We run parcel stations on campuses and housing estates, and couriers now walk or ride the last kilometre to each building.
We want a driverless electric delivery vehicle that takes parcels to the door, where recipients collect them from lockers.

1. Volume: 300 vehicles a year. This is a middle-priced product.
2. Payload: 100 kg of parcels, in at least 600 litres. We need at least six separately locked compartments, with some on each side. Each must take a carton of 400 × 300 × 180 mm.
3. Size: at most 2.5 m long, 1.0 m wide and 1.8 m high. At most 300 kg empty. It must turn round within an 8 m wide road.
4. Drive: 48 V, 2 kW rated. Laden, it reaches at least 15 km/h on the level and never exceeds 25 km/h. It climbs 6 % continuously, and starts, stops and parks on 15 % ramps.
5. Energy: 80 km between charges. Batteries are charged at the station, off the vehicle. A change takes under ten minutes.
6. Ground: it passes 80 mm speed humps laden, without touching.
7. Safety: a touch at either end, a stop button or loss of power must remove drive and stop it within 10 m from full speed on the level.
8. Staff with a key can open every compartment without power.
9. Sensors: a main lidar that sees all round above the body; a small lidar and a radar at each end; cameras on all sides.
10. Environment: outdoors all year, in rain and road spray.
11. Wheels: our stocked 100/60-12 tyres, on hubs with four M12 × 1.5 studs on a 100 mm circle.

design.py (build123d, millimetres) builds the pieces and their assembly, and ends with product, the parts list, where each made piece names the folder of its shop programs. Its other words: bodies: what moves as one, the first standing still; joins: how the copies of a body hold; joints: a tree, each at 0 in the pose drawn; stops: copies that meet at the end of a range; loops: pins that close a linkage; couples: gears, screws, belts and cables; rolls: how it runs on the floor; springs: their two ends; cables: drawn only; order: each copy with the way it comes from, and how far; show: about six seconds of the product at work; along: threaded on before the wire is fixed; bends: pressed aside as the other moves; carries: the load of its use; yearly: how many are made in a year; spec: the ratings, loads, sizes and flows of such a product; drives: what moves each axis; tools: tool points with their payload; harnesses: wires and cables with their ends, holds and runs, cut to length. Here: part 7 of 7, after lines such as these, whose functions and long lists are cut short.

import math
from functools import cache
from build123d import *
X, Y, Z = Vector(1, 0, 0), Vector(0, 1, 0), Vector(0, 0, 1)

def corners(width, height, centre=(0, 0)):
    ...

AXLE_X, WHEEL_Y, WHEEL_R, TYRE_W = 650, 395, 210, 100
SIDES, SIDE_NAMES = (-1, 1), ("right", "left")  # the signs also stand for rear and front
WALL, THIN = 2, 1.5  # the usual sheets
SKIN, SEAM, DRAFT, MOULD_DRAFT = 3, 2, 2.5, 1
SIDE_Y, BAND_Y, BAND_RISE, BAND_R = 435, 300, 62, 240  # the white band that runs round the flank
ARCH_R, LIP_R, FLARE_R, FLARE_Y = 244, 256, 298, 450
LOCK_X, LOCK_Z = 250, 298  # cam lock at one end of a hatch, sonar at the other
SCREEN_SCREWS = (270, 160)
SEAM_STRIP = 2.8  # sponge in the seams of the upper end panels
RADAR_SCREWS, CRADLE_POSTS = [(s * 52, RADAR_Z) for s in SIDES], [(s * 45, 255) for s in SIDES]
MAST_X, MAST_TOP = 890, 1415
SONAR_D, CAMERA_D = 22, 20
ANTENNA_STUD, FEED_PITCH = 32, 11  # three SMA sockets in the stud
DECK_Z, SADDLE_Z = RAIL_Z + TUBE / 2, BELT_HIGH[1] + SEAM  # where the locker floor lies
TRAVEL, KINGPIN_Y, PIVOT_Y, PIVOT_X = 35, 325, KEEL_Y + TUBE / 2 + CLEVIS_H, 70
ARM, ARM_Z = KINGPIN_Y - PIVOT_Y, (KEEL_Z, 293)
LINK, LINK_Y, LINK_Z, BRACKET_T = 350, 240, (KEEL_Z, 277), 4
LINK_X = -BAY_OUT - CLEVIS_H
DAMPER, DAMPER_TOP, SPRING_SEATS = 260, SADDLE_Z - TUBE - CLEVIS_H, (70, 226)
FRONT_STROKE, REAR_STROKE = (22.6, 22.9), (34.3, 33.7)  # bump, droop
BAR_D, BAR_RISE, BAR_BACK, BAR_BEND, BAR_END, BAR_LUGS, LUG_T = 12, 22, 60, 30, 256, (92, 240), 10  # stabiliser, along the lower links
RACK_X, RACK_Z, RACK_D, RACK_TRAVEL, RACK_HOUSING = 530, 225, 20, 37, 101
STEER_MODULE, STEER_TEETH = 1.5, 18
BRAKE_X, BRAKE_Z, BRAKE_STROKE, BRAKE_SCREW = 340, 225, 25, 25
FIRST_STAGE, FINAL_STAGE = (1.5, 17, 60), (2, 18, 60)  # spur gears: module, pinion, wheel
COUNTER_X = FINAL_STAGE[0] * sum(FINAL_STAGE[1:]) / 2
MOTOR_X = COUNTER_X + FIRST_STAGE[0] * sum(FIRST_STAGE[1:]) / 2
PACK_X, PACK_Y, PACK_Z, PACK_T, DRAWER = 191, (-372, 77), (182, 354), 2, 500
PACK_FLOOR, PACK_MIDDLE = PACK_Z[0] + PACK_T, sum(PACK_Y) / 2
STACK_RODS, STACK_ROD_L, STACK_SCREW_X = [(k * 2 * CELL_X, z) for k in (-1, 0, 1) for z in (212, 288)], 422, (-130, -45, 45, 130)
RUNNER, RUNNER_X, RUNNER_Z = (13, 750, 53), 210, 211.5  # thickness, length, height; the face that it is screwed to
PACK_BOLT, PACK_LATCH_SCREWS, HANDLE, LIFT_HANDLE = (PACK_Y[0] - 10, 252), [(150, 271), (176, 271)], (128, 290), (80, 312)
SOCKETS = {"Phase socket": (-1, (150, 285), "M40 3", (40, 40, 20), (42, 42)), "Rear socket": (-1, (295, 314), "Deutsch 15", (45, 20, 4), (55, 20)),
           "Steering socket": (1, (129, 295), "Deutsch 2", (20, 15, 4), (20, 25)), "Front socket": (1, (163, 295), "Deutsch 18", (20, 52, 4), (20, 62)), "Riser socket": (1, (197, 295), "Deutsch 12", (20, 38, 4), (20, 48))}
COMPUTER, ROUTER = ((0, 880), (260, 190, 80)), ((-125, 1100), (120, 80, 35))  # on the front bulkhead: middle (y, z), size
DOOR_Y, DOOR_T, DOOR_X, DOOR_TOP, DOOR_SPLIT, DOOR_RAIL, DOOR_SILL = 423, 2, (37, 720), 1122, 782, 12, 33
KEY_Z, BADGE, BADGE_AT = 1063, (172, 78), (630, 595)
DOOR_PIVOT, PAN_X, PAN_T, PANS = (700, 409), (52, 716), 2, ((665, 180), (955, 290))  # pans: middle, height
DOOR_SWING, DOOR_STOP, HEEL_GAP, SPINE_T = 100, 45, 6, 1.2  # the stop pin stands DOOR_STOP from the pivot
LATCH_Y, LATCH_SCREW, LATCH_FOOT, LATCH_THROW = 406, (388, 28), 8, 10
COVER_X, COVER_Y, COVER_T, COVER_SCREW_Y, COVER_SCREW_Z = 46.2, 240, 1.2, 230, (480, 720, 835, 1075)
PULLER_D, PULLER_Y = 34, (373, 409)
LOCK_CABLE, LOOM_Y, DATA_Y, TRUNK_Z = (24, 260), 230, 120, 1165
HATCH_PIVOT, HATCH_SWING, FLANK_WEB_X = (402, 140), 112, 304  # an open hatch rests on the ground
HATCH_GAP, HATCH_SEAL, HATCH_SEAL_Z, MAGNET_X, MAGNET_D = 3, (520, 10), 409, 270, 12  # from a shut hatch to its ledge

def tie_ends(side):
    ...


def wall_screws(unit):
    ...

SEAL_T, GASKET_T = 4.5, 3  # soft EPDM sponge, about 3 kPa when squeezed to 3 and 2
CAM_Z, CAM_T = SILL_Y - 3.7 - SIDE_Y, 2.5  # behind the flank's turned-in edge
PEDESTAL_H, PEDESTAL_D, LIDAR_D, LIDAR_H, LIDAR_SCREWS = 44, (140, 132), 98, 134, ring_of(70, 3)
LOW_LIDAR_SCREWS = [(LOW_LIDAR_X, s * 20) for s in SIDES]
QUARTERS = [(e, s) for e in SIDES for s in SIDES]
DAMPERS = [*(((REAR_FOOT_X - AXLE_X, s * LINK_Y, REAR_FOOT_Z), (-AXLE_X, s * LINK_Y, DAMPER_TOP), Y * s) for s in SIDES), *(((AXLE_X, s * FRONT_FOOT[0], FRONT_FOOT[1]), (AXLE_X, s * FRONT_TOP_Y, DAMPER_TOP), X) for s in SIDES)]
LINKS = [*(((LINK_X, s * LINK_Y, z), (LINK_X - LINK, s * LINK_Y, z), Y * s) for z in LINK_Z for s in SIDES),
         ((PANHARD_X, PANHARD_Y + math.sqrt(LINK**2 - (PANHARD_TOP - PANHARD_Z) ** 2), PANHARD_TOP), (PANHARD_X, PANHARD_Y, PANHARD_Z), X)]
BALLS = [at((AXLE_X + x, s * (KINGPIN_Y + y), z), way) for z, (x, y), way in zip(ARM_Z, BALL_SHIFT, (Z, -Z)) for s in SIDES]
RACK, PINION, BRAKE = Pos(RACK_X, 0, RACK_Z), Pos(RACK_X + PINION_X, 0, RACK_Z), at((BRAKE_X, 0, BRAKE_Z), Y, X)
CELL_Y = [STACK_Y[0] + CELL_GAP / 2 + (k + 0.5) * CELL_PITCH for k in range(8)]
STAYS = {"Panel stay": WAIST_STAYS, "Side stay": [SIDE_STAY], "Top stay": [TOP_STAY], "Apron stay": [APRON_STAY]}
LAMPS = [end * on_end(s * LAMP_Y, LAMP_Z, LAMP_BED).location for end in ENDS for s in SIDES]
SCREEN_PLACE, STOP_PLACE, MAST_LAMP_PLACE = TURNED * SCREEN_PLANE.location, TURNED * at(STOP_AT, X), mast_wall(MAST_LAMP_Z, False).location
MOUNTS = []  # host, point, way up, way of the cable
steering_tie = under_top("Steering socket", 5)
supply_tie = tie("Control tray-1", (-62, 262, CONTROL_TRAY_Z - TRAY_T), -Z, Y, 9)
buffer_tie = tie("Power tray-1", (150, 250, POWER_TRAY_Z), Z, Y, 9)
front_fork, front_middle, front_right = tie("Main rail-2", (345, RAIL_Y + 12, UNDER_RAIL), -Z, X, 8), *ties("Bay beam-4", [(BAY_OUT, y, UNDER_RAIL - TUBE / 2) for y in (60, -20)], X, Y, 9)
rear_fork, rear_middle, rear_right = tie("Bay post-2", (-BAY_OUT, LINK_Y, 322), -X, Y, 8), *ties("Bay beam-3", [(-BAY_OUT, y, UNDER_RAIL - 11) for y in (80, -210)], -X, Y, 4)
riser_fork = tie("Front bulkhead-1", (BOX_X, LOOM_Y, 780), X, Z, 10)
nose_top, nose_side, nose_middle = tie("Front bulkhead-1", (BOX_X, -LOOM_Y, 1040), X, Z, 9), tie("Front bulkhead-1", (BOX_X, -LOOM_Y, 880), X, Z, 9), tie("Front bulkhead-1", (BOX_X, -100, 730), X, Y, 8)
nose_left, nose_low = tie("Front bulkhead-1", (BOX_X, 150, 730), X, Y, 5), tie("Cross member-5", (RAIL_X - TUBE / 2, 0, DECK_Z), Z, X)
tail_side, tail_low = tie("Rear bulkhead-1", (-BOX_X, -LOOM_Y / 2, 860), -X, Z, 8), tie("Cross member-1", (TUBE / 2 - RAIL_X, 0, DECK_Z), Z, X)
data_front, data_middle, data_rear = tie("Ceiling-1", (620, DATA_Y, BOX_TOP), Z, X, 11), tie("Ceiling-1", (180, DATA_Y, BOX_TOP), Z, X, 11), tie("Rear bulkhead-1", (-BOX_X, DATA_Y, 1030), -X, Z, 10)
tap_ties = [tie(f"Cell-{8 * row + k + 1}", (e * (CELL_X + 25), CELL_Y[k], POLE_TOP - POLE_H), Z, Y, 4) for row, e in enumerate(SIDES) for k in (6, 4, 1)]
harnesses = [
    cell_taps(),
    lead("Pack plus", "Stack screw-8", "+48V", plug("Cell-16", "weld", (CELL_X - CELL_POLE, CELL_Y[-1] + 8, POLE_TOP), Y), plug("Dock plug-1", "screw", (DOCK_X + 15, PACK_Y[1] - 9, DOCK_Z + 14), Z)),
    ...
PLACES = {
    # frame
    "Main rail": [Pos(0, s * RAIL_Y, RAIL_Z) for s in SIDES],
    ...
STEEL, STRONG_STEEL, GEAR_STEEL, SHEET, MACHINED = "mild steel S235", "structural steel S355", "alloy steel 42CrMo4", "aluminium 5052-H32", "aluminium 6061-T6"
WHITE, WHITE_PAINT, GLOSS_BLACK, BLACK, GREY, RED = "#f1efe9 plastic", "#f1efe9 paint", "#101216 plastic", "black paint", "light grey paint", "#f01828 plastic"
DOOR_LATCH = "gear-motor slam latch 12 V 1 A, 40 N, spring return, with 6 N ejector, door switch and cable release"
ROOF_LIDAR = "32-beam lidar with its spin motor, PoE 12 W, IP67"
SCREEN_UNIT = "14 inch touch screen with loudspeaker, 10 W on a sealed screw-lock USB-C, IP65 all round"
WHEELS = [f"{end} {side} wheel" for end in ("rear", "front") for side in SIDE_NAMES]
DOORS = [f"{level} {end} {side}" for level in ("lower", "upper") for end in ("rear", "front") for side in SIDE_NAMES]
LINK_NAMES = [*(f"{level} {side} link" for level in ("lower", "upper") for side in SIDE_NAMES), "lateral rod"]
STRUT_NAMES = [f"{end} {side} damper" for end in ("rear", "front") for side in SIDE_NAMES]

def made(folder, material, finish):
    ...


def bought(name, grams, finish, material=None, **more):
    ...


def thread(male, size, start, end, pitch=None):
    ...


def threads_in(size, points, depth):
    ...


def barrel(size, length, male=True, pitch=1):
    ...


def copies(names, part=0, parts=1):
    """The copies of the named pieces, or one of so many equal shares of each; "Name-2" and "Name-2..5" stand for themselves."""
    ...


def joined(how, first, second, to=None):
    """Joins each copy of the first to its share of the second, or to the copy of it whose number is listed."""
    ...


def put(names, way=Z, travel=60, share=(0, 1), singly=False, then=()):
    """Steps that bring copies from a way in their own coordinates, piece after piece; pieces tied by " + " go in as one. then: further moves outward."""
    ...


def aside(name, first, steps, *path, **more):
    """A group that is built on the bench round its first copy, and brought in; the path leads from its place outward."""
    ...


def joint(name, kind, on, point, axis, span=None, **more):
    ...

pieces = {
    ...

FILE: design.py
    "Hinge shim": bought("peelable stainless shim 30 x 30 x 1, in layers of 0.05", 7, "stainless steel"),
    "Door pin": bought("shoulder screw 5 x 4, M4, 12.9, zinc flake", 3, "zinc steel", threads=[thread(True, 4, (0, 0, 0), (0, 0, -5))]),
    "Door bush": bought("flanged dry-running polymer bush 5 x 6 x 3, flange 10 x 0.5", 0.1, "dark grey plastic"),
    "Door latch": bought(DOOR_LATCH, 130, "zinc steel"),
    "Latch bolt": bought(DOOR_LATCH, 25, "steel"),
    "Latch screw": {"bought": "ISO4762 M4x25"},
    "Latch nut": {"bought": "ISO10511 M4"},
    "Key switch": bought("key lock 16 mm with drive tang, IP65", 30, "chrome", threads=barrel(16, 22)),
    "Release puller": bought("four-way Bowden cable puller for a 16 mm key lock, with 24 V 1 A contact", 60, "black plastic", threads=[thread(False, 16, (0, 0, PULLER_Y[1] - DOOR_Y), (0, 0, PULLER_Y[1] - DOOR_Y - 8), 1)]),
    "Upper lock cover": made("upper_lock_cover", SHEET, GREY),
    "Lower lock cover A": made("lower_lock_cover_a", SHEET, GREY),
    "Lower lock cover B": made("lower_lock_cover_b", SHEET, GREY),
    "Cover screw": {"bought": "ISO7380 M4x10"},
    "Cover nut": {"bought": "ISO10511 M4"},
    "Badge": made("badge", "acrylic", "black plastic"),
    "Roof": made("roof", SHEET, WHITE_PAINT),
    "Roof seal": bought("self-adhesive EPDM sponge strip 3 x 6", 12, "light grey plastic", "foam"),
    "Roof nut": {"bought": "CLINCH M5"},
    "Roof screw": {"bought": "ISO7380 M5x8"},
    "Computer": bought("fanless driving computer 12 V 60 W with IMU, 6 GMSL and 4 M12 PoE ports, IP67", 4200, "dark grey paint", threads=threads_in(5, wall_screws(((0, 0), COMPUTER[1])), 12)),
    "Router": bought("5G router with GNSS receiver, PoE 6 W on M12, three SMA aerial sockets, IP67", 380, "black paint", threads=threads_in(5, wall_screws(((0, 0), ROUTER[1])), 12)),
    "Wall screw": {"bought": "ISO7380 M5x10"},
    # outer panels
    "Right hoop": made("right_hoop", "ASA", WHITE),
    "Left hoop": made("left_hoop", "ASA", WHITE),
    "Rear right corner": made("rear_right_corner", "ASA", WHITE),
    "Rear left corner": made("rear_left_corner", "ASA", WHITE),
    "Front right corner": made("front_right_corner", "ASA", WHITE),
    "Front left corner": made("front_left_corner", "ASA", WHITE),
    "Flank A": made("flank_a", "ASA", WHITE),
    "Flank B": made("flank_b", "ASA", WHITE),
    "Flank bracket": made("flank_bracket", SHEET, "aluminium"),
    "Flank screw": {"bought": "ISO7380 M5x8"},
    "Hatch": made("hatch", "ASA", WHITE),
    "Hatch ledge": made("hatch_ledge", STEEL, WHITE_PAINT),
    "Hatch seal": bought(f"self-adhesive EPDM sponge strip {SEAL_T} x {HATCH_SEAL[1]}", 4, "black rubber", "foam"),
    "Hatch magnet": {"bought": f"MAGNET {MAGNET_D}x{HATCH_GAP}"},
    "Lock plate": made("lock_plate", STEEL, "zinc steel"),
    "Hatch hinge leaf": bought("concealed stainless flap hinge 32", 25, "stainless steel"),
    "Hatch hinge flap": bought("concealed stainless flap hinge 32", 25, "stainless steel"),
    "Hatch hinge screw": {"bought": "ISO7380 M5x8"},
    "Cam lock barrel": bought("quarter-turn cam lock 19 x 28, double-D barrel", 35, "blackened steel", threads=barrel(19, 28.6)),
    "Cam lock core": bought("quarter-turn cam lock 19 x 28, double-D barrel", 20, "blackened steel", threads=[thread(False, 4, (0, 0, CAM_Z - CAM_T), (0, 0, CAM_Z + 8))]),
    "Lock cam": made("lock_cam", STEEL, "zinc steel"),
    "Cam screw": {"bought": "ISO7380 M4x8"},
    "Cam lock nut": bought("panel nut M19 x 1", 4, "zinc steel", threads=barrel(19, 4, False)),
    "Tail panel": made("tail_panel", "ASA", GLOSS_BLACK),
    "Nose panel": made("nose_panel", "ASA", GLOSS_BLACK),
    "Apron": made("apron", "ASA", GLOSS_BLACK),
    "Seam strip": bought(f"self-adhesive EPDM sponge strip {SEAM_STRIP} x {SKIN}", 1, "black rubber", "foam"),
    "Panel stay": made("panel_stay", SHEET, "aluminium"),
    "Side stay": made("side_stay", SHEET, "aluminium"),
    "Top stay": made("top_stay", SHEET, "aluminium"),
    "Apron stay": made("apron_stay", SHEET, "aluminium"),
    "Stay nut": {"bought": "CLINCH M5"},
    "Stay screw": {"bought": "ISO7380 M5x10"},
    "Apron screw": {"bought": "ISO7380 M5x45"},
    # mast
    "Mast foot": made("mast_foot", MACHINED, "aluminium"),
    "Mast arm": made("mast_arm", "aluminium 6063-T6", "aluminium"),
    "Mast post": made("mast_post", "aluminium 6063-T6", "aluminium"),
    "Mast head": made("mast_head", MACHINED, "aluminium"),
    "Mast bush": bought("push-in rubber grommet for a 22 hole", 1, "black rubber", "rubber EPDM"),
    "Mast cover": made("mast_cover", "ASA", GLOSS_BLACK),
    "Mast gasket": made("mast_gasket", "foam", "black rubber"),
    "Pedestal": made("pedestal", MACHINED, "#8e9296 paint"),
    "Pedestal screw": {"bought": "ISO4762 M4x30"},
    "Roof lidar": bought(ROOF_LIDAR, 700, "#8e9296 paint", threads=threads_in(5, LIDAR_SCREWS, 10)),
    "Roof lidar head": bought(ROOF_LIDAR, 400, "#141a24 plastic"),
    "Roof lidar screw": {"bought": "ISO4762 M5x12"},
    "Mast lamp": bought("LED light bar 12 V 3 W, M16 stud, IP67", 70, "black plastic", threads=barrel(16, 16)),
    "Mast lens": made("mast_lens", "acrylic", RED),
    "Antenna": bought("roof dome antenna, two 5G feeds and an active GNSS feed on three SMA sockets, M32 stud, IP67", 240, GLOSS_BLACK, threads=barrel(ANTENNA_STUD, 12, pitch=1.5)),
    "Antenna nut": bought("panel nut M32 x 1.5", 8, "zinc steel", threads=barrel(ANTENNA_STUD, 4, False, 1.5)),
    # lamps, screen and sensors
    "Lamp housing": made("lamp_housing", "ASA", "#2c2c30 plastic"),
    "Lamp board": made("lamp_board", "FR4", "green plastic"),
    "Lamp spacer": bought("self-adhesive nylon spacer 3.2 x 6 x 2", 0.1, "white plastic", "PA6"),
    "Lamp screw": {"bought": "TAPPING 2.9x13"},
    "Lamp boot": bought("rubber cable boot for a 36 hole and a 4 to 5 cable, IP67", 8, "black rubber", "rubber EPDM"),
    "Tail lens": made("lamp_lens", "acrylic", RED),
    "Head lens": made("lamp_lens", "acrylic", "white plastic"),
    "Right status lens": made("right_status_lens", "PA12", "#3f9a2a plastic"),
    "Left status lens": made("left_status_lens", "PA12", "#3f9a2a plastic"),
    "Status lamp": bought("potted green LED lamp 12 V 0.5 W", 5, "green plastic"),
    "Marker lamp": bought("amber LED marker lamp 12 V 1 W, M16, IP67", 15, "#d89a30 plastic", threads=barrel(16, 20)),
    "Small panel nut": bought("panel nut M16 x 1", 3, "zinc steel", threads=barrel(16, 4, False)),
    "Camera": bought("GMSL camera in an M20 barrel, IP67, 1 W", 40, "black plastic", threads=barrel(CAMERA_D, 22)),
    "Camera nut": bought("panel nut M20 x 1", 4, "zinc steel", threads=barrel(CAMERA_D, 4, False)),
    "Sonar": bought("ultrasonic sensor M22, 12 V, LIN, IP67", 20, "black plastic", threads=barrel(SONAR_D, 22)),
    "Sill sonar": bought("long ultrasonic sensor M22, 12 V, LIN, IP67", 30, WHITE, threads=barrel(SONAR_D, 18)),
    "Large panel nut": bought("panel nut M22 x 1", 4, "zinc steel", threads=barrel(SONAR_D, 4, False)),
    "Stop switch": bought("emergency stop switch 22 mm, 2 NC, 24 V 3 A, sealed back with M12 socket, IP67", 35, "black plastic", threads=barrel(SONAR_D, 40)),
    "Stop button": bought("emergency stop switch 22 mm, 2 NC, 24 V 3 A, sealed back with M12 socket, IP67", 12, RED),
    "Screen": bought(SCREEN_UNIT, 700, "black plastic", threads=threads_in(4, corners(*SCREEN_SCREWS), 6.2)),
    "Screen glass": bought(SCREEN_UNIT, 150, "#f6f8fc plastic"),
    "Screen screw": {"bought": "ISO7380 M4x8"},
    "Radar": bought("77 GHz radar 12 V 4 W, CAN, IP67", 200, "#3a3a3c plastic", threads=threads_in(4, [(y, 0) for y, _ in RADAR_SCREWS], 7)),
    "Radar screw": {"bought": "ISO7380 M4x8"},
    "Visor": made("visor", "ASA", GLOSS_BLACK),
    "Lidar cradle": made("lidar_cradle", "ASA", GLOSS_BLACK),
    "Cradle post": made("cradle_post", MACHINED, "aluminium"),
    "Post screw": {"bought": "ISO4762 M6x16"},
    "Cradle washer": {"bought": "ISO7089 M6"},
    "Cradle screw": {"bought": "ISO4762 M6x16"},
    "Low lidar": bought("short-range lidar, PoE 5 W, IP67", 230, "#141a24 plastic", threads=threads_in(4, [(0, y) for _, y in LOW_LIDAR_SCREWS], 10)),
    "Low lidar screw": {"bought": "ISO7380 M4x10"},
    "Plate holder": made("plate_holder", "PA12", BLACK),
    "Number plate": made("number_plate", SHEET, WHITE_PAINT),
    "Plate screw": {"bought": "TAPPING 4.2x13"},
    # cable fixings
    "Tie mount": bought("adhesive cable tie mount 19 x 19", 1, "black plastic", "PA6"),
}

# ---------------------------------------------------------------- what moves
bodies = {
    "frame": [],
    "rack": copies("Rack, Rack end"),
    "steering pinion": copies("Steering pinion, Low pinion bearing inner, Top pinion bearing inner, Sensor magnet, Universal joint, Cross pin, Servo output"),
    "rear axle": copies("Motor case, Cover case, Case dowel, Case screw, Oil plug, Plug washer, Breather, Motor stator, Motor screw, Counter bearing outer, Differential bearing outer, Axle tube, Axle flange, Axle screw, Axle end, Link bracket, "
                        "Panhard bracket, Shaft seal, Axle bearing outer, Caliper plate, Retainer screw, Rear caliper, Caliper screw-1..4, Clevis-18, Pivot bolt-18, Pivot nut-18, Bracket bolt, Pivot nut-21..26"),
    "differential": copies("Differential, Final wheel, Final wheel screw, Differential bearing inner"),
    "countershaft": copies("Countershaft, Counter key, Counter wheel, Counter spacer, Counter bearing inner"),
    "motor rotor": copies("Motor rotor, Motor key, Motor pinion, Pinion washer, Pinion screw"),
    "brake": copies("Brake ram, Master piston"),
    "battery drawer": copies("Runner carriage, Battery tray, Carriage screw, Knob nut, Pack knob, Battery case, Pack front, Pack back, Battery lid, Lid gasket, Lid nut, Lid screw, Pack vent, Small panel nut-7, Lift handle, "
                             "Cell insulator, Cell, Cell pad, Side insulator, Stack shim, Front end plate, Back end plate, Stack rod, Rod sleeve, Stack nut, Stack screw, Busbar, Tap fuse, Battery manager, Dock plug, Drawer handle, Drawer latch, Drawer latch nut, "
                             "Drawer latch screw, Pack screw")
    + [hold["tie"] for hold in tap_ties],
    "drawer bolt": copies("Drawer bolt"),
    "stop button": copies("Stop button"),
    "lidar head": copies("Roof lidar head"),
}
ARM_SWING, LINK_SWING = (round(math.degrees(math.asin(TRAVEL / length)), 1) for length in (ARM, LINK))
REAR_CENTRE = Vector(-AXLE_X, 0, WHEEL_R)
joints = [joint("rack", "slide", "frame", RACK.position, Y, (-RACK_TRAVEL, RACK_TRAVEL)), joint("steering pinion", "hinge", "frame", PINION.position, Z)]
loops, stops, springs, bends, releases = [], [], [], [], []

# the balls of links and rear dampers and the hinges of wishbones and front dampers are rubber bushes that twist
# bump stops and the dampers' rebound buffers end the travel; a joint without a range takes it from its loop
for k, (name, (front, rear, _)) in enumerate(zip(LINK_NAMES, LINKS)):
    bodies[name] = copies(f"Link-{k + 1}, Sleeve-{2 * k + 9}..{2 * k + 10}, Pivot bush-{2 * k + 9}..{2 * k + 10}") + (copies("Bar lug, Bar screw", k, 2) if k < 2 else [])
    joints.append(joint(name, "ball", "frame", front, Y, {"tilt": (0, 0), "lean": (0, 0), "turn": (-LINK_SWING, LINK_SWING)} if k < 2 else None))
    loops += [{"between": [name, "rear axle"], "type": "ball", "at": rear}] if k else []
joints += [joint("rear axle", "ball", LINK_NAMES[0], LINKS[0][1], Y),
           *(joint(name, "hinge", "rear axle", REAR_CENTRE + X * x, Y) for name, x in (("differential", 0), ("countershaft", COUNTER_X), ("motor rotor", MOTOR_X)))]

for k, (s, side) in enumerate(zip(SIDES, SIDE_NAMES)):
    lower, upper, knuckle, tie = f"lower {side} wishbone", f"upper {side} wishbone", f"{side} knuckle", f"{side} tie rod"
    for n, name in ((k, lower), (k + 2, upper)):
        bodies[name] = copies(f"Wishbone, {('Lower', 'Upper')[n // 2]} ball plate-{k + 1}, Ball socket, Sleeve-{2 * n + 1}..{2 * n + 2}, Pivot bush-{2 * n + 1}..{2 * n + 2}", n, 4)
    bodies[lower] += copies(f"Damper seat-{k + 1}, Clevis-{k + 19}, Pivot bolt-{k + 19}, Pivot nut-{k + 19}")
    bodies[knuckle] = copies(f"{side.title()} knuckle-1, Steering arm, Stub axle, Hub bearing inner, Hub spacer, Hub shim, Bearing washer, Front caliper, Rod end stud, Rod end nut, Stub nut, Caliper screw-{2 * k + 5}..{2 * k + 6}, "
                             f"Ball stud-{k + 1}, Ball stud-{k + 3}, Ball nut-{k + 1}, Ball nut-{k + 3}", k, 2)
    bodies[tie] = copies("Tie rod, Rack end stud, Rod end, Jam nut", k, 2)
    bodies[f"{side} hatch"] = copies("Hatch, Hatch magnet, Lock plate, Hatch hinge flap, Cam lock barrel, Cam lock nut", k, 2)
    bodies[f"{side} hatch lock"] = copies("Cam lock core, Lock cam, Cam screw", k, 2)
    inner, outer = tie_ends(s)
    low_ball, high_ball = BALLS[k].position, BALLS[k + 2].position
    joints += [joint(lower, "hinge", "frame", (AXLE_X, s * PIVOT_Y, ARM_Z[0]), X * s, (-ARM_SWING, ARM_SWING)),
               joint(upper, "hinge", "frame", (AXLE_X, s * PIVOT_Y, ARM_Z[1]), X * s),
               joint(knuckle, "ball", lower, low_ball, high_ball - low_ball),
               joint(tie, "ball", "rack", inner, outer - inner),
               joint(f"{side} hatch", "hinge", "frame", (0, s * HATCH_PIVOT[0], HATCH_PIVOT[1]), X * -s, (0, HATCH_SWING), after={f"{side} hatch lock": 90}, holds_by="hand"),
               joint(f"{side} hatch lock", "hinge", f"{side} hatch", (s * LOCK_X, s * SIDE_Y, LOCK_Z), Y * s, (0, 90), holds_by=copies("Cam lock barrel, Cam lock core", k, 2))]
    stops.append({"joint": f"{side} hatch", "at": 0, "between": [f"Hatch magnet-{2 * k + 2}", f"Hatch ledge-{k + 1}"]})
    loops += [{"between": [upper, knuckle], "type": "ball", "at": tuple(high_ball)}, {"between": [tie, knuckle], "type": "ball", "at": tuple(outer)}]

for k, (name, (foot, top, way), carrier) in enumerate(zip(STRUT_NAMES, DAMPERS, ("rear axle", "rear axle", "lower right wishbone", "lower left wishbone"))):
    end, n, up = ("Rear", "Front")[k // 2], k % 2 + 1, (Vector(top) - Vector(foot)).normalized()
    bump, droop = (REAR_STROKE, FRONT_STROKE)[k // 2]
    bodies[f"{name} top"] = [f"{end} damper rod-{n}", f"Damper head-{k + 1}", f"Bump stop-{k + 1}", f"Damper bush-{2 * k + 2}"]
    bodies[name] = [f"{end} damper tube-{n}", f"Damper bush-{2 * k + 1}"]
    joints += [joint(f"{name} top", "ball" if k < 2 else "hinge", "frame", top, up if k < 2 else way), joint(name, "slide", f"{name} top", Vector(foot) + up * DAMPER / 2, up)]
    loops.append({"between": [name, carrier], "at": foot, **({"type": "ball"} if k < 2 else {"axis": tuple(way)})})
    springs.append({"copy": f"{end} spring-{n}", "from": [name, Vector(foot) + up * SPRING_SEATS[0]], "to": [f"{name} top", Vector(foot) + up * SPRING_SEATS[1]]})
    bends.append([f"Bump stop-{k + 1}", f"{end} damper tube-{n}"])
springs.append({"copy": "Stabiliser-1", **{word: [name, (LINK_X - BAR_END, s * LINK_Y, LINK_Z[0] + BAR_RISE)] for word, name, s in zip(("from", "to"), LINK_NAMES, SIDES)}})

for k, (name, (e, s)) in enumerate(zip(WHEELS, QUARTERS)):
    bodies[name] = copies("Wheel, Tyre, Tyre valve, Wheel stud, Wheel nut, Hub cap, Brake disc, Disc screw", k, 4)
    bodies[name] += copies(f"Rear hub, Half shaft, Side gear, Axle bearing inner, Hub key, Hub washer, Hub nut-{k + 1}" if e < 0 else "Front hub, Hub bearing outer, Hub seal, Grease cap", k % 2, 2)
    joints.append(joint(name, "hinge", "rear axle" if e < 0 else f"{SIDE_NAMES[k % 2]} knuckle", (e * AXLE_X, s * WHEEL_Y, WHEEL_R), Y))

for k, name in enumerate(DOORS):
    (e, s), level, z = QUARTERS[k % 4], ("Lower", "Upper")[k // 4], PANS[k // 4][0]
    bodies[f"{name} door"] = copies(f"{level} door, {level} pan", k % 4, 4) + ([f"Badge-{k - 1}"] if k in (2, 3) else []) + copies("Door bush", k, 8)
    bodies[f"{name} latch"] = [f"Latch bolt-{k + 1}"]
    joints += [joint(f"{name} latch", "slide", "frame", (e * PAN_X[0] / 2, s * LATCH_Y, z), X * -e, (0, LATCH_THROW)),
               joint(f"{name} door", "hinge", "frame", (e * DOOR_PIVOT[0], s * DOOR_PIVOT[1], z), Z * (-e * s), (0, DOOR_SWING), after={f"{name} latch": LATCH_THROW}, holds_by="hand")]
    stops.append({"joint": f"{name} door", "at": DOOR_SWING, "between": [f"{level} pan-{k % 4 + 1}", f"Door pin-{4 * k + 2}"]})
    way = [(10, 398, KEY_Z - 14)] if k // 4 else [(4, 378, KEY_Z - PULLER_D / 2), (3.75, 372, PANS[1][0] + 40), (3.75, 372, DOOR_SPLIT - 10)]
    releases.append({"d": 4, "finish": "black plastic", "through": [["frame", (e * x, s * y, height), (0, 0, -1)] for x, y, height in (*way, (LOCK_CABLE[0], 398, z + 18))]})

stops.append({"joint": "battery drawer", "at": DRAWER, "between": ["Runner carriage-1", "Runner-1"]})
joints += [joint("brake", "slide", "frame", BRAKE.position, Y, (0, BRAKE_STROKE)),
           joint("battery drawer", "slide", "frame", (0, PACK_MIDDLE, RUNNER_Z), -Y, (0, DRAWER), after={"right hatch lock": 90, "right hatch": HATCH_SWING, "drawer bolt": LATCH_THROW}),
           joint("drawer bolt", "slide", "battery drawer", (PACK_X, *PACK_BOLT), -X, (0, LATCH_THROW)),
           joint("stop button", "slide", "frame", STOP_PLACE.position, X, (0, 4)),
           joint("lidar head", "hinge", "frame", (MAST_X, 0, MAST_TOP + PEDESTAL_H + LIDAR_H / 2), Z)]

couples = [
    {"follows": "steering pinion", "drive": "rack", "ratio": 360 / (math.pi * STEER_MODULE * STEER_TEETH), "between": ["Steering pinion-1", "Rack-1"]},
    {"follows": "countershaft", "drive": "differential", "ratio": -FINAL_STAGE[2] / FINAL_STAGE[1], "between": ["Countershaft-1", "Final wheel-1"]},
    {"follows": "motor rotor", "drive": "countershaft", "ratio": -FIRST_STAGE[2] / FIRST_STAGE[1], "between": ["Motor pinion-1", "Counter wheel-1"]},
    # as in straight running: in a curve the two wheels only average the differential's turn
    *({"follows": WHEELS[k], "drive": "differential", "ratio": 1, "between": [f"Side gear-{k + 1}", "Differential-1"], "unit": True} for k in range(2)),
]
# 6.4 and 18 N m through 11.76 : 1 at 95 %; 1.27 and 3.8 N m through the 16 : 1 worm at 70 % onto a 27 pinion
# without current the motor's brake gives 188 N m at the axle: it stops the laden vehicle at 2.4 m/s2 and holds it on 24 %
# without current the steering servo's brake holds 1540 N on the rack; 300 N more drag on one front tyre puts 170 N on it
drives = [
    {"joint": "differential", "by": ["Motor stator-1", "Motor rotor-1"], "rated": 71, "peak": 200, "speed": 1520, "brake": True},
    {"joint": "rack", "by": ["Steering servo-1", "Servo output-1"], "rated": 1050, "peak": 3000, "speed": 60, "brake": True},
    {"joint": "brake", "by": ["Brake cylinder-1", "Brake ram-1"], "rated": 600, "peak": 1500, "speed": 125},
    {"joint": "lidar head", "by": ["Roof lidar-1", "Roof lidar head-1"], "rated": 0.02, "peak": 0.06, "speed": 3600},
    *({"joint": f"{name} latch", "by": [f"Door latch-{k + 1}", f"Latch bolt-{k + 1}"], "rated": 40, "peak": 60, "speed": 50} for k, name in enumerate(DOORS)),
]

# ---------------------------------------------------------------- what holds it together
# screws without a lock nut get medium threadlocker; the gear case's joints and through threads, the screws of pack and electrical box and the feet of lamps,
# screen and radars get sealant; neither is drawn
joins = [
    # MIG-welded frame
    *joined("weld", "Cross member, Bay beam-3..4", "Main rail-1"), *joined("weld", "Cross member, Bay beam-3..4", "Main rail-2"),
    *joined("weld", "Bay post", "Bay beam-1..2"), *joined("weld", "Bay post", "Bay beam-3..4"),
    *joined("weld", "Stringer", "Bay beam-1"), *joined("weld", "Stringer, Nose rail", "Bay beam-2"),
    *joined("weld", "Upright", "Nose rail"), *joined("weld", "Upright", "Cross member", (3, 4, 3, 4)),
    *joined("weld", "Drop post, Saddle post", "Main rail", (1, 2) * 4), *joined("weld", "Saddle post", "Saddle beam"), *joined("weld", "Saddle tip", "Saddle beam"),
    *joined("weld", "Clevis-1..4", "Nose rail"), *joined("weld", "Clevis-5..8", "Upright"), *joined("weld", "Clevis-9..12", "Saddle beam"),
    *joined("weld", "Clevis-13..20", "Bay beam-1, Bay beam-1, Bay post-1..2, Main rail-2, Panhard bracket, Damper seat"),
    *joined("weld", "Stay tube", "Drop post", (2, 2, 1, 1, 3, 3, 4, 4)),
    *joined("weld", "Crush tube", "Main rail, Saddle beam, Upright-1, Upright-3, Drop post", (1, 2, 3, 3, 4, 4, 5, 6, 6, 5, 8, 8, 7, 7, 9, 9, 10, 10)),
    *joined("weld", "Sill plate", "Bay beam-1..2"), *joined("weld", "Sill plate", "Bay beam-3..4"),
    *joined("weld", "Lidar hanger, Brake bracket, Dock plate", "Cross member-1, Cross member-5, Nose rail-2, Stringer-2"),
    # MIG-welded bumpers, arms, knuckles and axle tubes
    *joined("weld", "Rear bumper, Front bumper", "Rear bumper plate, Front bumper plate"),
    *joined("weld", "Sleeve", "Wishbone, Link"), *joined("weld", "Lower ball plate, Upper ball plate, Damper seat", "Wishbone, Wishbone-1..2"), *joined("weld", "Bar lug", "Link-1..2"),
    *joined("weld", "Steering arm, Stub axle", "Right knuckle, Left knuckle", (1, 2, 1, 2)),
    *joined("weld", "Axle flange, Axle end, Panhard bracket, Link bracket", "Axle tube", (1, 2, 1, 2, 1, 1, 2, 2)),
    # TIG-welded locker box, mast post, battery case and electrical box
    *joined("weld", "Rear bulkhead, Front bulkhead, Divider, Spine, Jamb, Hinge post", "Locker floor"), *joined("weld", "Rear bulkhead, Front bulkhead, Divider, Jamb, Hinge post", "Ceiling"),
    *joined("weld", "Spine", "Rear bulkhead, Front bulkhead"), *joined("weld", "Spine, Jamb, Shelf", "Divider"), *joined("weld", "Shelf", "Rear bulkhead, Front bulkhead"),
    *joined("weld", "Shelf", "Spine"), *joined("weld", "Shelf", "Jamb", (1, 2) * 2), *joined("weld", "Shelf", "Hinge post"), *joined("weld", "Hinge post", "Rear bulkhead, Front bulkhead"),
    *joined("weld", "Mast foot, Mast arm, Mast post", "Mast arm, Mast post, Mast head"),
    *joined("weld", "Pack front, Pack back", "Battery case"), *joined("weld", "Rear box side, Front box side, Box roof, Box rim", "Electrical box"), *joined("weld", "Rear box side, Front box side, Box roof", "Box rim"),
    *joined("weld", "Rear box side, Front box side", "Box roof"),
    # laser-welded busbars
    *joined("weld", "Busbar", "Cell-1..7, Cell-9..15, Cell-1"), *joined("weld", "Busbar", "Cell-2..8, Cell-10..16, Cell-9"), *joined("weld", "Tap fuse", "Busbar, Cell-16"),
    # press fits
    *joined("press", "Pivot bush", "Sleeve"), *joined("press", "Damper bush", "Rear damper tube, Front damper tube, Damper head", (1, 5, 2, 6, 3, 7, 4, 8)),
    *joined("press", "Ball socket", "Lower ball plate, Upper ball plate"), *joined("press", "Bumper plug", "Rear bumper, Front bumper"),
    *joined("press", "Rack bush, Rack wiper, Low pinion bearing outer, Top pinion bearing outer", "Rack housing"),
    *joined("press", "Low pinion bearing inner, Top pinion bearing inner", "Steering pinion"), *joined("press", "Cross pin", "Universal joint"),
    *joined("press", "Case dowel", "Motor case"), *joined("press", "Wheel stud", "Rear hub, Front hub"), *joined("press", "Bump stop", "Rear damper rod, Front damper rod"),
    *joined("press", "Counter bearing inner, Differential bearing inner", "Countershaft, Differential"), *joined("press", "Counter wheel", "Countershaft"),
    *joined("press", "Shaft seal", "Axle end"), *joined("press", "Axle bearing inner", "Half shaft"), *joined("press", "Hub bearing outer", "Front hub"),
    *joined("press", "Hub seal, Grease cap", "Front hub", (1, 2) * 2), *joined("press", "Door bush", "Lower pan, Upper pan"), *joined("press", "Mast bush", "Mast head"),
    # a tyre is stretched over its rim and seated by its air, a valve is pulled into its hole; both are drawn as fitted
    *joined("press", "Tyre", "Wheel"), *joined("press", "Tyre valve", "Wheel"), *joined("press", "Hub cap", "Wheel"),
    # clinched: the sheet flows into a groove of the nut, which is left out
    *joined("press", "Drawer latch nut, Lid nut", "Pack front, Pack front, Pack back"), *joined("press", "Standoff", "Control tray, Ceiling"), *joined("press", "Stay nut", ", ".join(STAYS)),
    *joined("press", "Unit nut, Knob nut, Tray nut", "Control tray, Control tray, Battery tray, Rear box side, Front box side"), *joined("press", "Roof nut", "Roof stool"),
    # polyurethane adhesive and foam tape
    *joined("glue", "Sensor magnet", "Steering pinion"), *joined("glue", "Rear contact strip, Front contact strip", "Rear bumper, Front bumper"),
    *joined("glue", "Cell", "Cell insulator"), *joined("glue", "Cell pad", "Cell-1..8, Cell-8..16, Cell-16"), *joined("glue", "Side insulator", "Cell-4, Cell-12"), *joined("glue", "Stack shim", "Cell pad-9, Cell pad-18"),
    *joined("glue", "Cell insulator, Lid gasket, Box gasket, Dock gasket, Edge trim", "Battery case, Battery lid, Box lid, Electrical box, Control tray"),
    *joined("glue", "Fascia", "Jamb"), *joined("glue", "Lower seal, Upper seal", "Jamb", (1, 2) * 4), *joined("glue", "Lower heel seal, Upper heel seal", "Fascia", (1, 2) * 4),
    *joined("glue", "Lower pan, Upper pan, Badge", "Lower door, Upper door, Lower door-3..4"),
    *joined("glue", "Right hoop, Left hoop, Rear right corner, Rear left corner", "Rear bulkhead"), *joined("glue", "Right hoop, Left hoop, Front right corner, Front left corner", "Front bulkhead"),
    *joined("glue", "Right hoop, Left hoop", "Ceiling"), *joined("glue", "Roof stool, Roof seal, Mast gasket", "Roof"),
    *joined("glue", "Flank bracket", "Flank A-1, Flank B-1, Flank A-2, Flank B-2"), *joined("glue", "Hatch hinge flap", "Hatch"), *joined("glue", "Panel stay", "Apron, Tail panel, Nose panel"),
    *joined("glue", "Hatch ledge", "Locker floor"), *joined("glue", "Hatch seal", "Hatch ledge"), *joined("glue", "Hatch magnet", "Hatch"), *joined("glue", "Lock plate", "Hatch"),
    *joined("glue", "Side stay, Top stay, Seam strip", "Tail panel, Nose panel", (1, 1, 2, 2) * 3), *joined("glue", "Apron stay", "Apron"),
    *joined("glue", "Lamp spacer", "Lamp board"), *joined("glue", "Visor, Plate holder", "Apron", (1, 2, 1)), *joined("glue", "Tail lens, Head lens", "Lamp housing"),
    *joined("glue", "Right status lens, Left status lens, Status lamp, Mast lens", "Right hoop, Left hoop, Right status lens, Left status lens, Mast lamp"),

    *([f"Tie mount-{k + 1}", mount[0], "glue"] for k, mount in enumerate(MOUNTS)),
]


# ---------------------------------------------------------------- order of assembly
def bearing(name, number=1):
    return f"{name} inner-{number} + {name} outer-{number}"


def mounts_on(hosts, travel=15, then=(), at_once=False):
    return put((" + " if at_once else ", ").join(f"Tie mount-{k + 1}" for k, mount in enumerate(MOUNTS) if mount[0] in copies(hosts)), travel=travel, singly=True, then=then)


def door(k):
    """It is hung on its bracket on the bench."""
    (e, s), level, quarter = QUARTERS[k % 4], ("Lower", "Upper")[k // 4], (k % 4, 4)
    skin, *others, _, _ = bodies[f"{DOORS[k]} door"]
    steps = [*put(", ".join(others)), *put("Door bush", -Z, 10, (k, 8)), *put(f"{level} hinge", share=quarter), *put("Door pin, Hinge shim", share=(k, 8))]
    return aside(f"{DOORS[k]} door", skin, steps, Y * (s * 33), X * (-e * 15), Y * (s * 100), aside={f"Latch bolt-{k + 1}": (-e * LATCH_THROW, 0, 0)}) + put("Hinge screw", travel=20, share=(k, 8), singly=True)


def cover(k):
    """It goes through the door's opening tilted, and is stood up against the divider."""
    (e, s), name = QUARTERS[k % 4], copies("Lower lock cover A-1, Lower lock cover B, Lower lock cover A-2, Upper lock cover")[k]
    foot = (e * COVER_X, 0, (DECK_Z + WALL + 2, DOOR_SPLIT + THIN + 1)[k // 4])
    return {"put": [name], "turn": {"at": foot, "axis": tuple(Y * e), "angle": 60}, "path": [(e * 60, 0, 45), (0, s * 300, 0)]}


def pinned(first, last):
    clevises = len(PLACES["Pivot bolt"])
    bolts = f"Pivot bolt-{first}..{last}" if last <= clevises else f"Bracket bolt-{first - clevises}..{last - clevises}"
    return put(bolts, travel=52 if last <= clevises else 57) + put(f"Pivot nut-{first}..{last}", travel=16 if last <= clevises else 19)


def strut(k, *path):
    end, n = ("Rear", "Front")[k // 2], k % 2 + 1
    return aside(STRUT_NAMES[k], f"{end} damper tube-{n} + {end} damper rod-{n}", put(f"Bump stop-{k + 1}, {end} spring-{n}, Damper head-{k + 1}, Damper bush-{2 * k + 1}..{2 * k + 2}", travel=180), *path)


def link_steps(k):
    return [*put(f"Sleeve-{2 * k + 9}..{2 * k + 10}, Pivot bush-{2 * k + 9}..{2 * k + 10}")]


def hub(k, steps=()):
    name = f"{('Rear', 'Front')[k // 2]} hub-{k % 2 + 1}"
    return aside(f"hub {k + 1}", name, [*steps, *put("Wheel stud", share=(k, 4)), *put("Brake disc", -Z, share=(k, 4)), *put("Disc screw", share=(k, 4))], Y * (SIDES[k % 2] * 120))


def caliper_steps(k):
    """It slides over the fitted disc, into its carrier's notch."""
    return [*put(copies("Rear caliper, Front caliper")[k], X, 65, then=[Y * (SIDES[k % 2] * 150)]), *put("Caliper screw", travel=25, share=(k, 4))]


def front_corner(k):
    out, half = Y * SIDES[k], (k, 2)

    def wishbone(n, steps, *path):
        eyes = f"{2 * n + 1}..{2 * n + 2}"
        return aside(f"wishbone {n + 1}", f"Wishbone-{n + 1}", [*put(f"Sleeve-{eyes}"), *put(f"{('Lower', 'Upper')[n // 2]} ball plate-{k + 1}", Y), *steps, *put(f"Pivot bush-{eyes}"), *put(f"Ball socket-{n + 1} + Ball stud-{n + 1}", -Z)], *path) + pinned(2 * n + 1, 2 * n + 2)

    tie_rod = [*put("Rack end + Rack end stud, Tie rod, Jam nut", share=half), *put("Rod end + Rod end stud", -X, share=half)]
    return [*tie_rod, *wishbone(k, put(f"Damper seat-{k + 1}, Clevis-{k + 19}"), out * 300), *strut(k + 2, out * 35, X * 150, out * 250), *pinned(k + 11, k + 11), *pinned(k + 19, k + 19),
            *aside(f"knuckle {k + 1}", f"{SIDE_NAMES[k].title()} knuckle-1", [*put("Stub axle", share=half), *put("Steering arm", -X, share=half)], Z * 25, out * 150), *put(f"Ball nut-{k + 1}", travel=16),
            *wishbone(k + 2, [], Z * 25, out * 300), *put(f"Ball nut-{k + 3}", travel=16), *put("Rod end nut", travel=16, share=half),
            *hub(k + 2, [*put(bearing("Hub bearing", 2 * k + 1), -Z), *put("Hub seal", -Z, share=half), *put("Hub spacer, Hub shim", share=half), *put(bearing("Hub bearing", 2 * k + 2))]),
            *put(f"Bearing washer-{k + 1}, Stub nut-{k + 1}, Grease cap-{k + 1}", travel=25), *caliper_steps(k + 2)]


def gear_set():
    """Both shafts get their bearings on the bench press. Each then shuts the other in, so they are meshed first and lowered into the case together."""
    counter = aside("countershaft", "Countershaft-1", [*put("Counter key", X), *put("Counter wheel, Counter spacer, Counter bearing inner + Counter bearing outer")], X * 80)
    cage = put("Differential-1 + Side gear-1 + Side gear-2, Final wheel screw, Differential bearing inner + Differential bearing outer")
    return aside("gear set", "Final wheel-1", cage + counter, Y * -120)


def axle_half(k):
    half = (k, 2)
    brackets = [*put(("Panhard bracket, Link bracket-1", "Link bracket-2, Link bracket-3")[k], Y * SIDES[k], 120), *([] if k else put("Clevis-18"))]
    return [*aside(f"axle tube {k + 1}", f"Axle tube-{k + 1}", [*put("Axle flange", -Z, share=half), *brackets, *put("Axle end", share=half)], Y * (SIDES[k] * 60)),
            *put("Axle screw, Shaft seal", share=half, singly=True), *put("Half shaft", travel=420, share=half), *put(bearing("Axle bearing", k + 1), travel=100), *put("Hub key", X, 20, half),
            *put("Caliper plate", Y * SIDES[k], 100, half), *put("Retainer screw", share=half), *hub(k), *put(f"Hub washer-{k + 1}, Hub nut-{k + 1}", travel=30), *caliper_steps(k)]


def panel(name, k, steps):
    """An end panel with its pairs of stays."""
    stays, screws, pairs = copies(", ".join(STAYS)), copies("Stay screw, Apron screw"), (k, k + 8) if k < 2 else (k, k + 2, k + 4)
    places = [Plane(place) for stay in STAYS for place in PLACES[stay]]
    for n in (2 * pair + side for pair in pairs for side in range(2)):
        steps = steps + aside(f"stay {n + 1}", stays[n], put("Stay nut", travel=10, share=(n, len(stays)), then=[places[n].y_dir * -60]), places[n].x_dir * -60)
    steps += [step for n, s in zip((2 * k - 3, 2 * k - 2), SIDES) if k > 1 for step in put(f"Seam strip-{n}", Y * s)]
    return [*aside(f"end panel {k + 1}", name, steps, X * (SIDES[k % 2] * 320)), *(step for n in pairs for step in put(", ".join(screws[4 * n:4 * n + 4])))]


def cell_stack():
    count = len(CELL_Y)
    layers = [f"Cell pad-{k}, Cell pad-{k + count + 1}" + f", Cell-{k}, Cell-{k + count}" * (k <= count) for k in range(1, count + 2)]
    rods = put("Stack rod, Rod sleeve", travel=STACK_ROD_L)  # first, so that they guide the cells
    return aside("cell stack", "Front end plate-1", [*rods, *put(", ".join([*layers, "Side insulator, Stack shim"]), Y, 2, then=[Z * 150]), *put("Back end plate", Y), *put("Stack nut, Busbar, Tap fuse")], Z * 180)


def lamp(k):
    return aside(f"lamp {k + 1}", f"Lamp housing-{k + 1}", [*put(copies("Tail lens, Head lens")[k]), *put("Lamp board, Lamp spacer", -Z, share=(k, 4))], Plane(LAMPS[k]).z_dir * 40) + put("Lamp screw", share=(k, 4)) + put("Lamp boot", -Z, share=(k, 4))


order = [
    # frame
    {"put": ["Main rail-1"]}, *put("Cross member", X), *put("Main rail-2", Y), *put("Bay beam-3..4", -Z), *put("Bay post, Upright, Drop post", -X), *put("Bay beam-1..2", -Z), *put("Stringer, Nose rail"),
    *put("Saddle post", X), *put("Saddle beam, Saddle tip, Clevis-1..17, Brake bracket, Dock plate"), *put("Crush tube", -Z), *put("Stay tube"), *put("Sill plate, Lidar hanger", X, 100),
    *mounts_on("Bay beam-3, Bay post-2", 25, [X * -60]), *mounts_on("Bay beam-4", 25, [X * 60]), *mounts_on("Main rail, Cross member, Drop post, Saddle beam"),
    *put("Hose clip, Clip screw-4..6, Clip screw-10..12", travel=20, singly=True), *put("Clip screw-1..3, Clip screw-7..9", travel=35, singly=True, then=[Z * 150]),
    # steering gear and brake unit
    *aside("steering gear", "Rack housing-1", [*put("Rack bush, Rack wiper", -Z), *put(bearing("Low pinion bearing")), *put("Rack", Y, 240),
                                               *aside("steering pinion", "Steering pinion-1", [*put(bearing("Top pinion bearing")), *put("Sensor magnet", -Z)], Z * 60),
                                               *put("Rack yoke, Yoke screw, Yoke nut, Angle sensor, Angle sensor screw, Universal joint, Cross pin", travel=100)], X * -15, Z * 25, Y * 450),
    *put("Rack bolt", travel=102), *put("Rack nut", travel=16), *put("Steering column, Steering servo + Servo output, Column screw", travel=110),
    *put("Brake cylinder + Brake ram", -Z), *put("Master cylinder + Master piston, Brake screw", travel=30),
    *(step for k in range(2) for step in front_corner(k)),
    # rear axle
    *aside("rear axle", "Motor case-1", [
        *put("Case dowel", -Z),
        *gear_set(),
        *aside("cover case", "Cover case-1", put("Plug washer, Oil plug, Breather"), Y * -80), *put("Case screw"), *axle_half(0), *axle_half(1),
        *aside("motor", "Motor stator-1 + Motor rotor-1", [*put("Motor key", X, 10), *put("Motor pinion", -Z), *put("Pinion washer, Pinion screw")], Y * 56, X * 200), *put("Motor screw", travel=170, singly=True, then=[X * 100])], Z * -300),
    *aside("lower links", "Stabiliser-1", [*(step for k in range(2) for step in aside(LINK_NAMES[k], f"Link-{k + 1}", [*put(f"Bar lug-{2 * k + 1}, Bar lug-{2 * k + 2}", travel=280), *link_steps(k)], X * -200)), *put("Bar screw", travel=22)], Z * -80),
    *(step for k, way in ((2, Z * 160), (3, Z * 160), (4, Y * 80)) for step in aside(LINK_NAMES[k], f"Link-{k + 1}", link_steps(k), way)),
    *pinned(13, 18), *pinned(23, 26), *strut(0, X * -120), *strut(1, X * -120), *pinned(9, 10), *pinned(21, 22),
    # battery drawer
    *put("Dock socket, Dock buffer, Dock screw", travel=30),
    *(step for k, e in enumerate(SIDES) for step in aside(f"runner {k + 1}", f"Drawer rail-{k + 1}", put("Runner + Runner carriage", X, share=(k, 2)) + put("Runner screw", share=(k, 2)), Z * 112, X * (-e * 40), Y * -800)),
    *aside("battery tray", "Battery tray-1", put("Knob nut"), Y * -DRAWER), *put("Carriage screw", travel=20),
    *(step for k, e in enumerate(SIDES) for step in put("Rail screw", travel=40, share=(k, 2), then=[X * (e * 45), Z * 300])),
    *put("Sill sonar"), *put("Large panel nut-4..5", -Z, 20), *put("Cradle post, Post screw", travel=25),
    *(step for k, (e, s) in enumerate(QUARTERS) for step in put(f"Arch liner-{k + 1}", X, 72, then=[Y * (s * 160)]) + put(f"Liner screw-{k + 9}", travel=20, then=[X * (e * 100)])), *put("Liner screw-1..8", travel=20, singly=True),
    *put("Liner stay", Y, 260, singly=True), *put(", ".join(f"Liner screw-{k}..{k + 1}" for k in range(13, 29, 2)), travel=20),
    # locker box
    *aside("locker box", "Locker floor-1", [*put("Divider, Spine"), *put("Rear bulkhead, Front bulkhead", X), *put("Ceiling", travel=100), *put("Shelf, Hinge post, Jamb", Y, 430), *put("Standoff-7..12", -Z),
                                            *(step for host in ("Rear bulkhead", "Front bulkhead", "Ceiling") for step in mounts_on(host, 80, at_once=True))], Z * 300),
    *put("Body bolt-1..2", travel=110, singly=True, then=[X * 100]), *put("Body bolt-3..6", travel=110, singly=True), *put("Body nut", travel=20, singly=True), *put("Trunk grommet, Lock grommet-5..8"), *put("Lock grommet-1, Lock grommet-4", singly=True, then=[X * -80]), *put("Lock grommet-2..3", singly=True, then=[X * 80]),
    *put("Door latch + Latch bolt", X, singly=True), *put("Latch screw, Latch nut", travel=80, singly=True), *mounts_on("Divider", 60),
    *put("Fascia", Y), *(step for k, (e, s) in enumerate(QUARTERS) for step in put("Lower seal, Upper seal, Lower heel seal, Upper heel seal", Y * (e * s), share=(k, 4))), *put("Key switch"), *put("Small panel nut-4..5", -Z, 18, then=[X * 80]),
    *put("Release puller", -Z, 9, then=[X * 80]),
    *put("Body board, Board screw-7..12, Computer, Router"), *map(cover, range(8)), *put("Cover screw, Cover nut", travel=80, singly=True),
    *aside("mast post", "Mast foot-1", [*put("Mast arm", X), *put("Mast post, Mast head"), *put("Mast bush", -Z, 10, then=[X * -60]), *mounts_on("Mast post")], X * 100), *put("Wall screw", singly=True),
    # electrical box
    *aside("electrical box", "Electrical box-1", [*put("Rear box side, Front box side, Box roof, Box rim", Y, 300), *put("Dock gasket", -Y), *put("Tray nut"), *mounts_on("Box roof"),
                                                  *put(", ".join(SOCKETS), -Z), *put("Encoder socket, Socket screw, Box vent"), *put("Small panel nut-6, Small panel nut-8", -Z)], Y * 300), *put("Box screw"),
    *aside("power tray", "Power tray-1", [*put("Motor controller, Converter, Main fuse, Contactor, Service switch"), *mounts_on("Power tray, Motor controller"), *put("Unit screw-1..14")], Z * 14, Y * 300), *put("Floor screw"),
    *aside("control tray", "Control tray-1", [*put("Standoff-1..6", -Z), *put("Edge trim", -Y), *mounts_on("Control tray"), *put("Unit nut, Vehicle board, Board screw-1..6, Buffer battery, Unit screw-15..18")], Y * 200), *put("Tray screw"),
    # lower panels and bumpers
    *put("Rear right corner", Y, 160), *put("Rear left corner", -Y, 160),
    *(step for k, side in enumerate(SIDE_NAMES) for step in aside(f"{side} corner", f"Front {side} corner-1", [*put(f"Sonar-{k + 2}"), *put(f"Large panel nut-{k + 2}", -Z)], Y * (SIDES[k] * 160))),
    *(step for k, end in enumerate(("Rear", "Front")) for step in aside(f"{end.lower()} bumper", f"{end} bumper plate-1", [*put(f"{end} bumper, {end} contact strip", X), *put("Bumper plug", share=(k, 2))], X * (SIDES[k] * 150))),
    *put("Bumper bolt"), *put("Bumper nut", travel=16, singly=True),
    *(step for k, (flank, s) in enumerate(zip(copies("Flank A-1, Flank B-1, Flank A-2, Flank B-2"), (-1, 1, 1, -1))) for step in aside(f"flank {k + 1}", flank, put(f"Flank bracket-{k + 1}", -Y), Y * (s * 80))), *put("Flank screw"),
    # black panels
    *(step for k in range(2) for step in [
        *panel(f"Apron-{k + 1}", k, [*lamp(2 * k), *lamp(2 * k + 1), *put("Radar, Radar screw", share=(k, 2)), *put("Visor", X, share=(k, 2))]),
        *aside(f"low lidar {k + 1}", f"Lidar cradle-{k + 1}", put("Low lidar, Low lidar screw", share=(k, 2)), X * (SIDES[k] * 100)), *put("Cradle washer, Cradle screw", travel=80, share=(k, 2))]),
    *put("Plate holder, Number plate", X), *put("Plate screw"),
    *panel("Tail panel-1", 2, [*put("Screen + Screen glass, Screen screw, Camera-1..2, Sonar-1, Stop switch + Stop button"), *put("Camera nut-1..2, Large panel nut-1, Large panel nut-6", -Z, 42)]), *panel("Nose panel-1", 3, []),
    # roof, doors, hoops and mast
    *aside("roof", "Roof-1", [*put("Roof stool", -Z), *put("Roof nut, Roof seal, Antenna", travel=30), *put("Antenna nut", -Z)], Z * 100), *put("Roof screw", travel=80, singly=True), *put("Mast gasket"),
    *(step for k in range(8) for step in door(k)),
    *(step for k, side in enumerate(("Right", "Left")) for step in aside(f"{side.lower()} hoop", f"{side} hoop-1", [
        *put(f"Camera-{k + 3}, Marker lamp-{k + 1}"), *put(f"Camera nut-{k + 3}, Small panel nut-{k + 1}", -Z, 25), *aside(f"status lamp {k + 1}", f"{side} status lens-1", put(f"Status lamp-{k + 1}", -Z), Z * 40)], Z * 600)),
    *aside("mast cover", "Mast cover-1", [*put("Mast lamp, Mast lens, Camera-5"), *put("Small panel nut-3, Camera nut-5", -Z, 25)], Z * 60, X * 12, Z * 160),
    *aside("roof lidar", "Pedestal-1", put("Roof lidar + Roof lidar head, Roof lidar screw"), Z * 60), *put("Pedestal screw", travel=170),
    # battery, hatches and wheels
    *aside("box lid", "Box lid-1", put("Box gasket", -Y) + put("Knob grommet"), Y * 60), *put("Box lid screw"),
    *aside("battery", "Battery case-1", [*put("Pack front, Pack back", travel=180), *put("Lid nut, Drawer latch nut, Drawer handle, Lift handle, Pack vent, Dock plug, Battery manager", travel=30), *put("Small panel nut-7", -Z),
                                         *put("Pack screw", travel=20), *put("Cell insulator", travel=180), *cell_stack(), *put("Stack screw"), *mounts_on("Cell"),
                                         *aside("battery lid", "Battery lid-1", put("Lid gasket", -Z), Z * 60), *put("Lid screw")], Y * -20, Z * 3, Y * -DRAWER), *put("Pack knob", travel=15, then=[Y * -100]),
    *put("Drawer latch + Drawer bolt", -X, 25, then=[Y * -100]), *put("Drawer latch screw"),
    *put("Hatch ledge, Hatch seal, Hatch hinge leaf + Hatch hinge flap", Y), *put("Hatch hinge screw"),
    *(step for k, s in enumerate(SIDES) for step in aside(f"hatch {k + 1}", f"Hatch-{k + 1}", [*put("Hatch magnet", share=(k, 2)), *put("Lock plate", -Z, share=(k, 2)), *put("Cam lock barrel + Cam lock core", share=(k, 2)), *put("Cam lock nut", -Z, share=(k, 2))], Y * (s * 80))),
    *(step for k, s in enumerate(SIDES) for name, way, travel in (("Lock cam", -Z, 3), ("Cam screw", Z, 9)) for step in put(f"{name}-{k + 1}", way, travel, then=[X * (s * 9), Z * -200])),
    *put("Undertray", -Z), *put("Undertray screw"),
    *(step for k, (_, s) in enumerate(QUARTERS) for step in aside(WHEELS[k], f"Wheel-{k + 1}", [*put("Tyre valve", -Z, share=(k, 4)), *put("Tyre, Hub cap", travel=110, share=(k, 4))], Y * (s * 150))), *put("Wheel nut"),
]

PULL_IN = 9
product = {
    "name": "Xiaomanlv autonomous delivery vehicle",
    "yearly": 300,
    "pieces": pieces,
    "bodies": bodies,
    "joins": joins,
    "joints": joints,
    "loops": loops,
    "stops": stops,
    "couples": couples,
    "springs": springs,
    "bends": bends,
    "drives": drives,
    "rolls": {"along": (1, 0, 0), "wheels": [[name, f"Tyre-{k + 1}"] for k, name in enumerate(WHEELS)], "driven_by": WHEELS[0]},
    "tools": [{"on": "Locker floor-1", "at": (0, 0, DOOR_SPLIT), "payload_kg": 100}],
    "carries": [{"on": ["Locker floor-1"], "newtons": 600}, {"on": copies("Shelf"), "newtons": 400}],
    "harnesses": harnesses,
    "cables": releases,  # Bowden cables from the two key locks to the eight latches
    "order": order,
    "show": [
        {"move": {"differential": 300, "lidar head": 720}, "seconds": 1.8},
        {"move": {"rack": PULL_IN}, "seconds": 0.5},
        {"move": {"rack": -PULL_IN}, "seconds": 0.8},
        {"move": {"rack": 0, "brake": BRAKE_STROKE}, "seconds": 0.6},
        {"light": True, "move": {"upper front right latch": LATCH_THROW, "lower rear right latch": LATCH_THROW}, "seconds": 0.3},
        {"move": {"upper front right door": 95, "lower rear right door": 95}, "seconds": 1.5},
    ],
    "spec": {"grams": 250000, "size": [None, 2 * FLARE_Y, None], "volts": 48, "watts": 2000, "mates": [["Rear hub-1", "PCD 100"], ["Front hub-1", "PCD 100"]]},
}
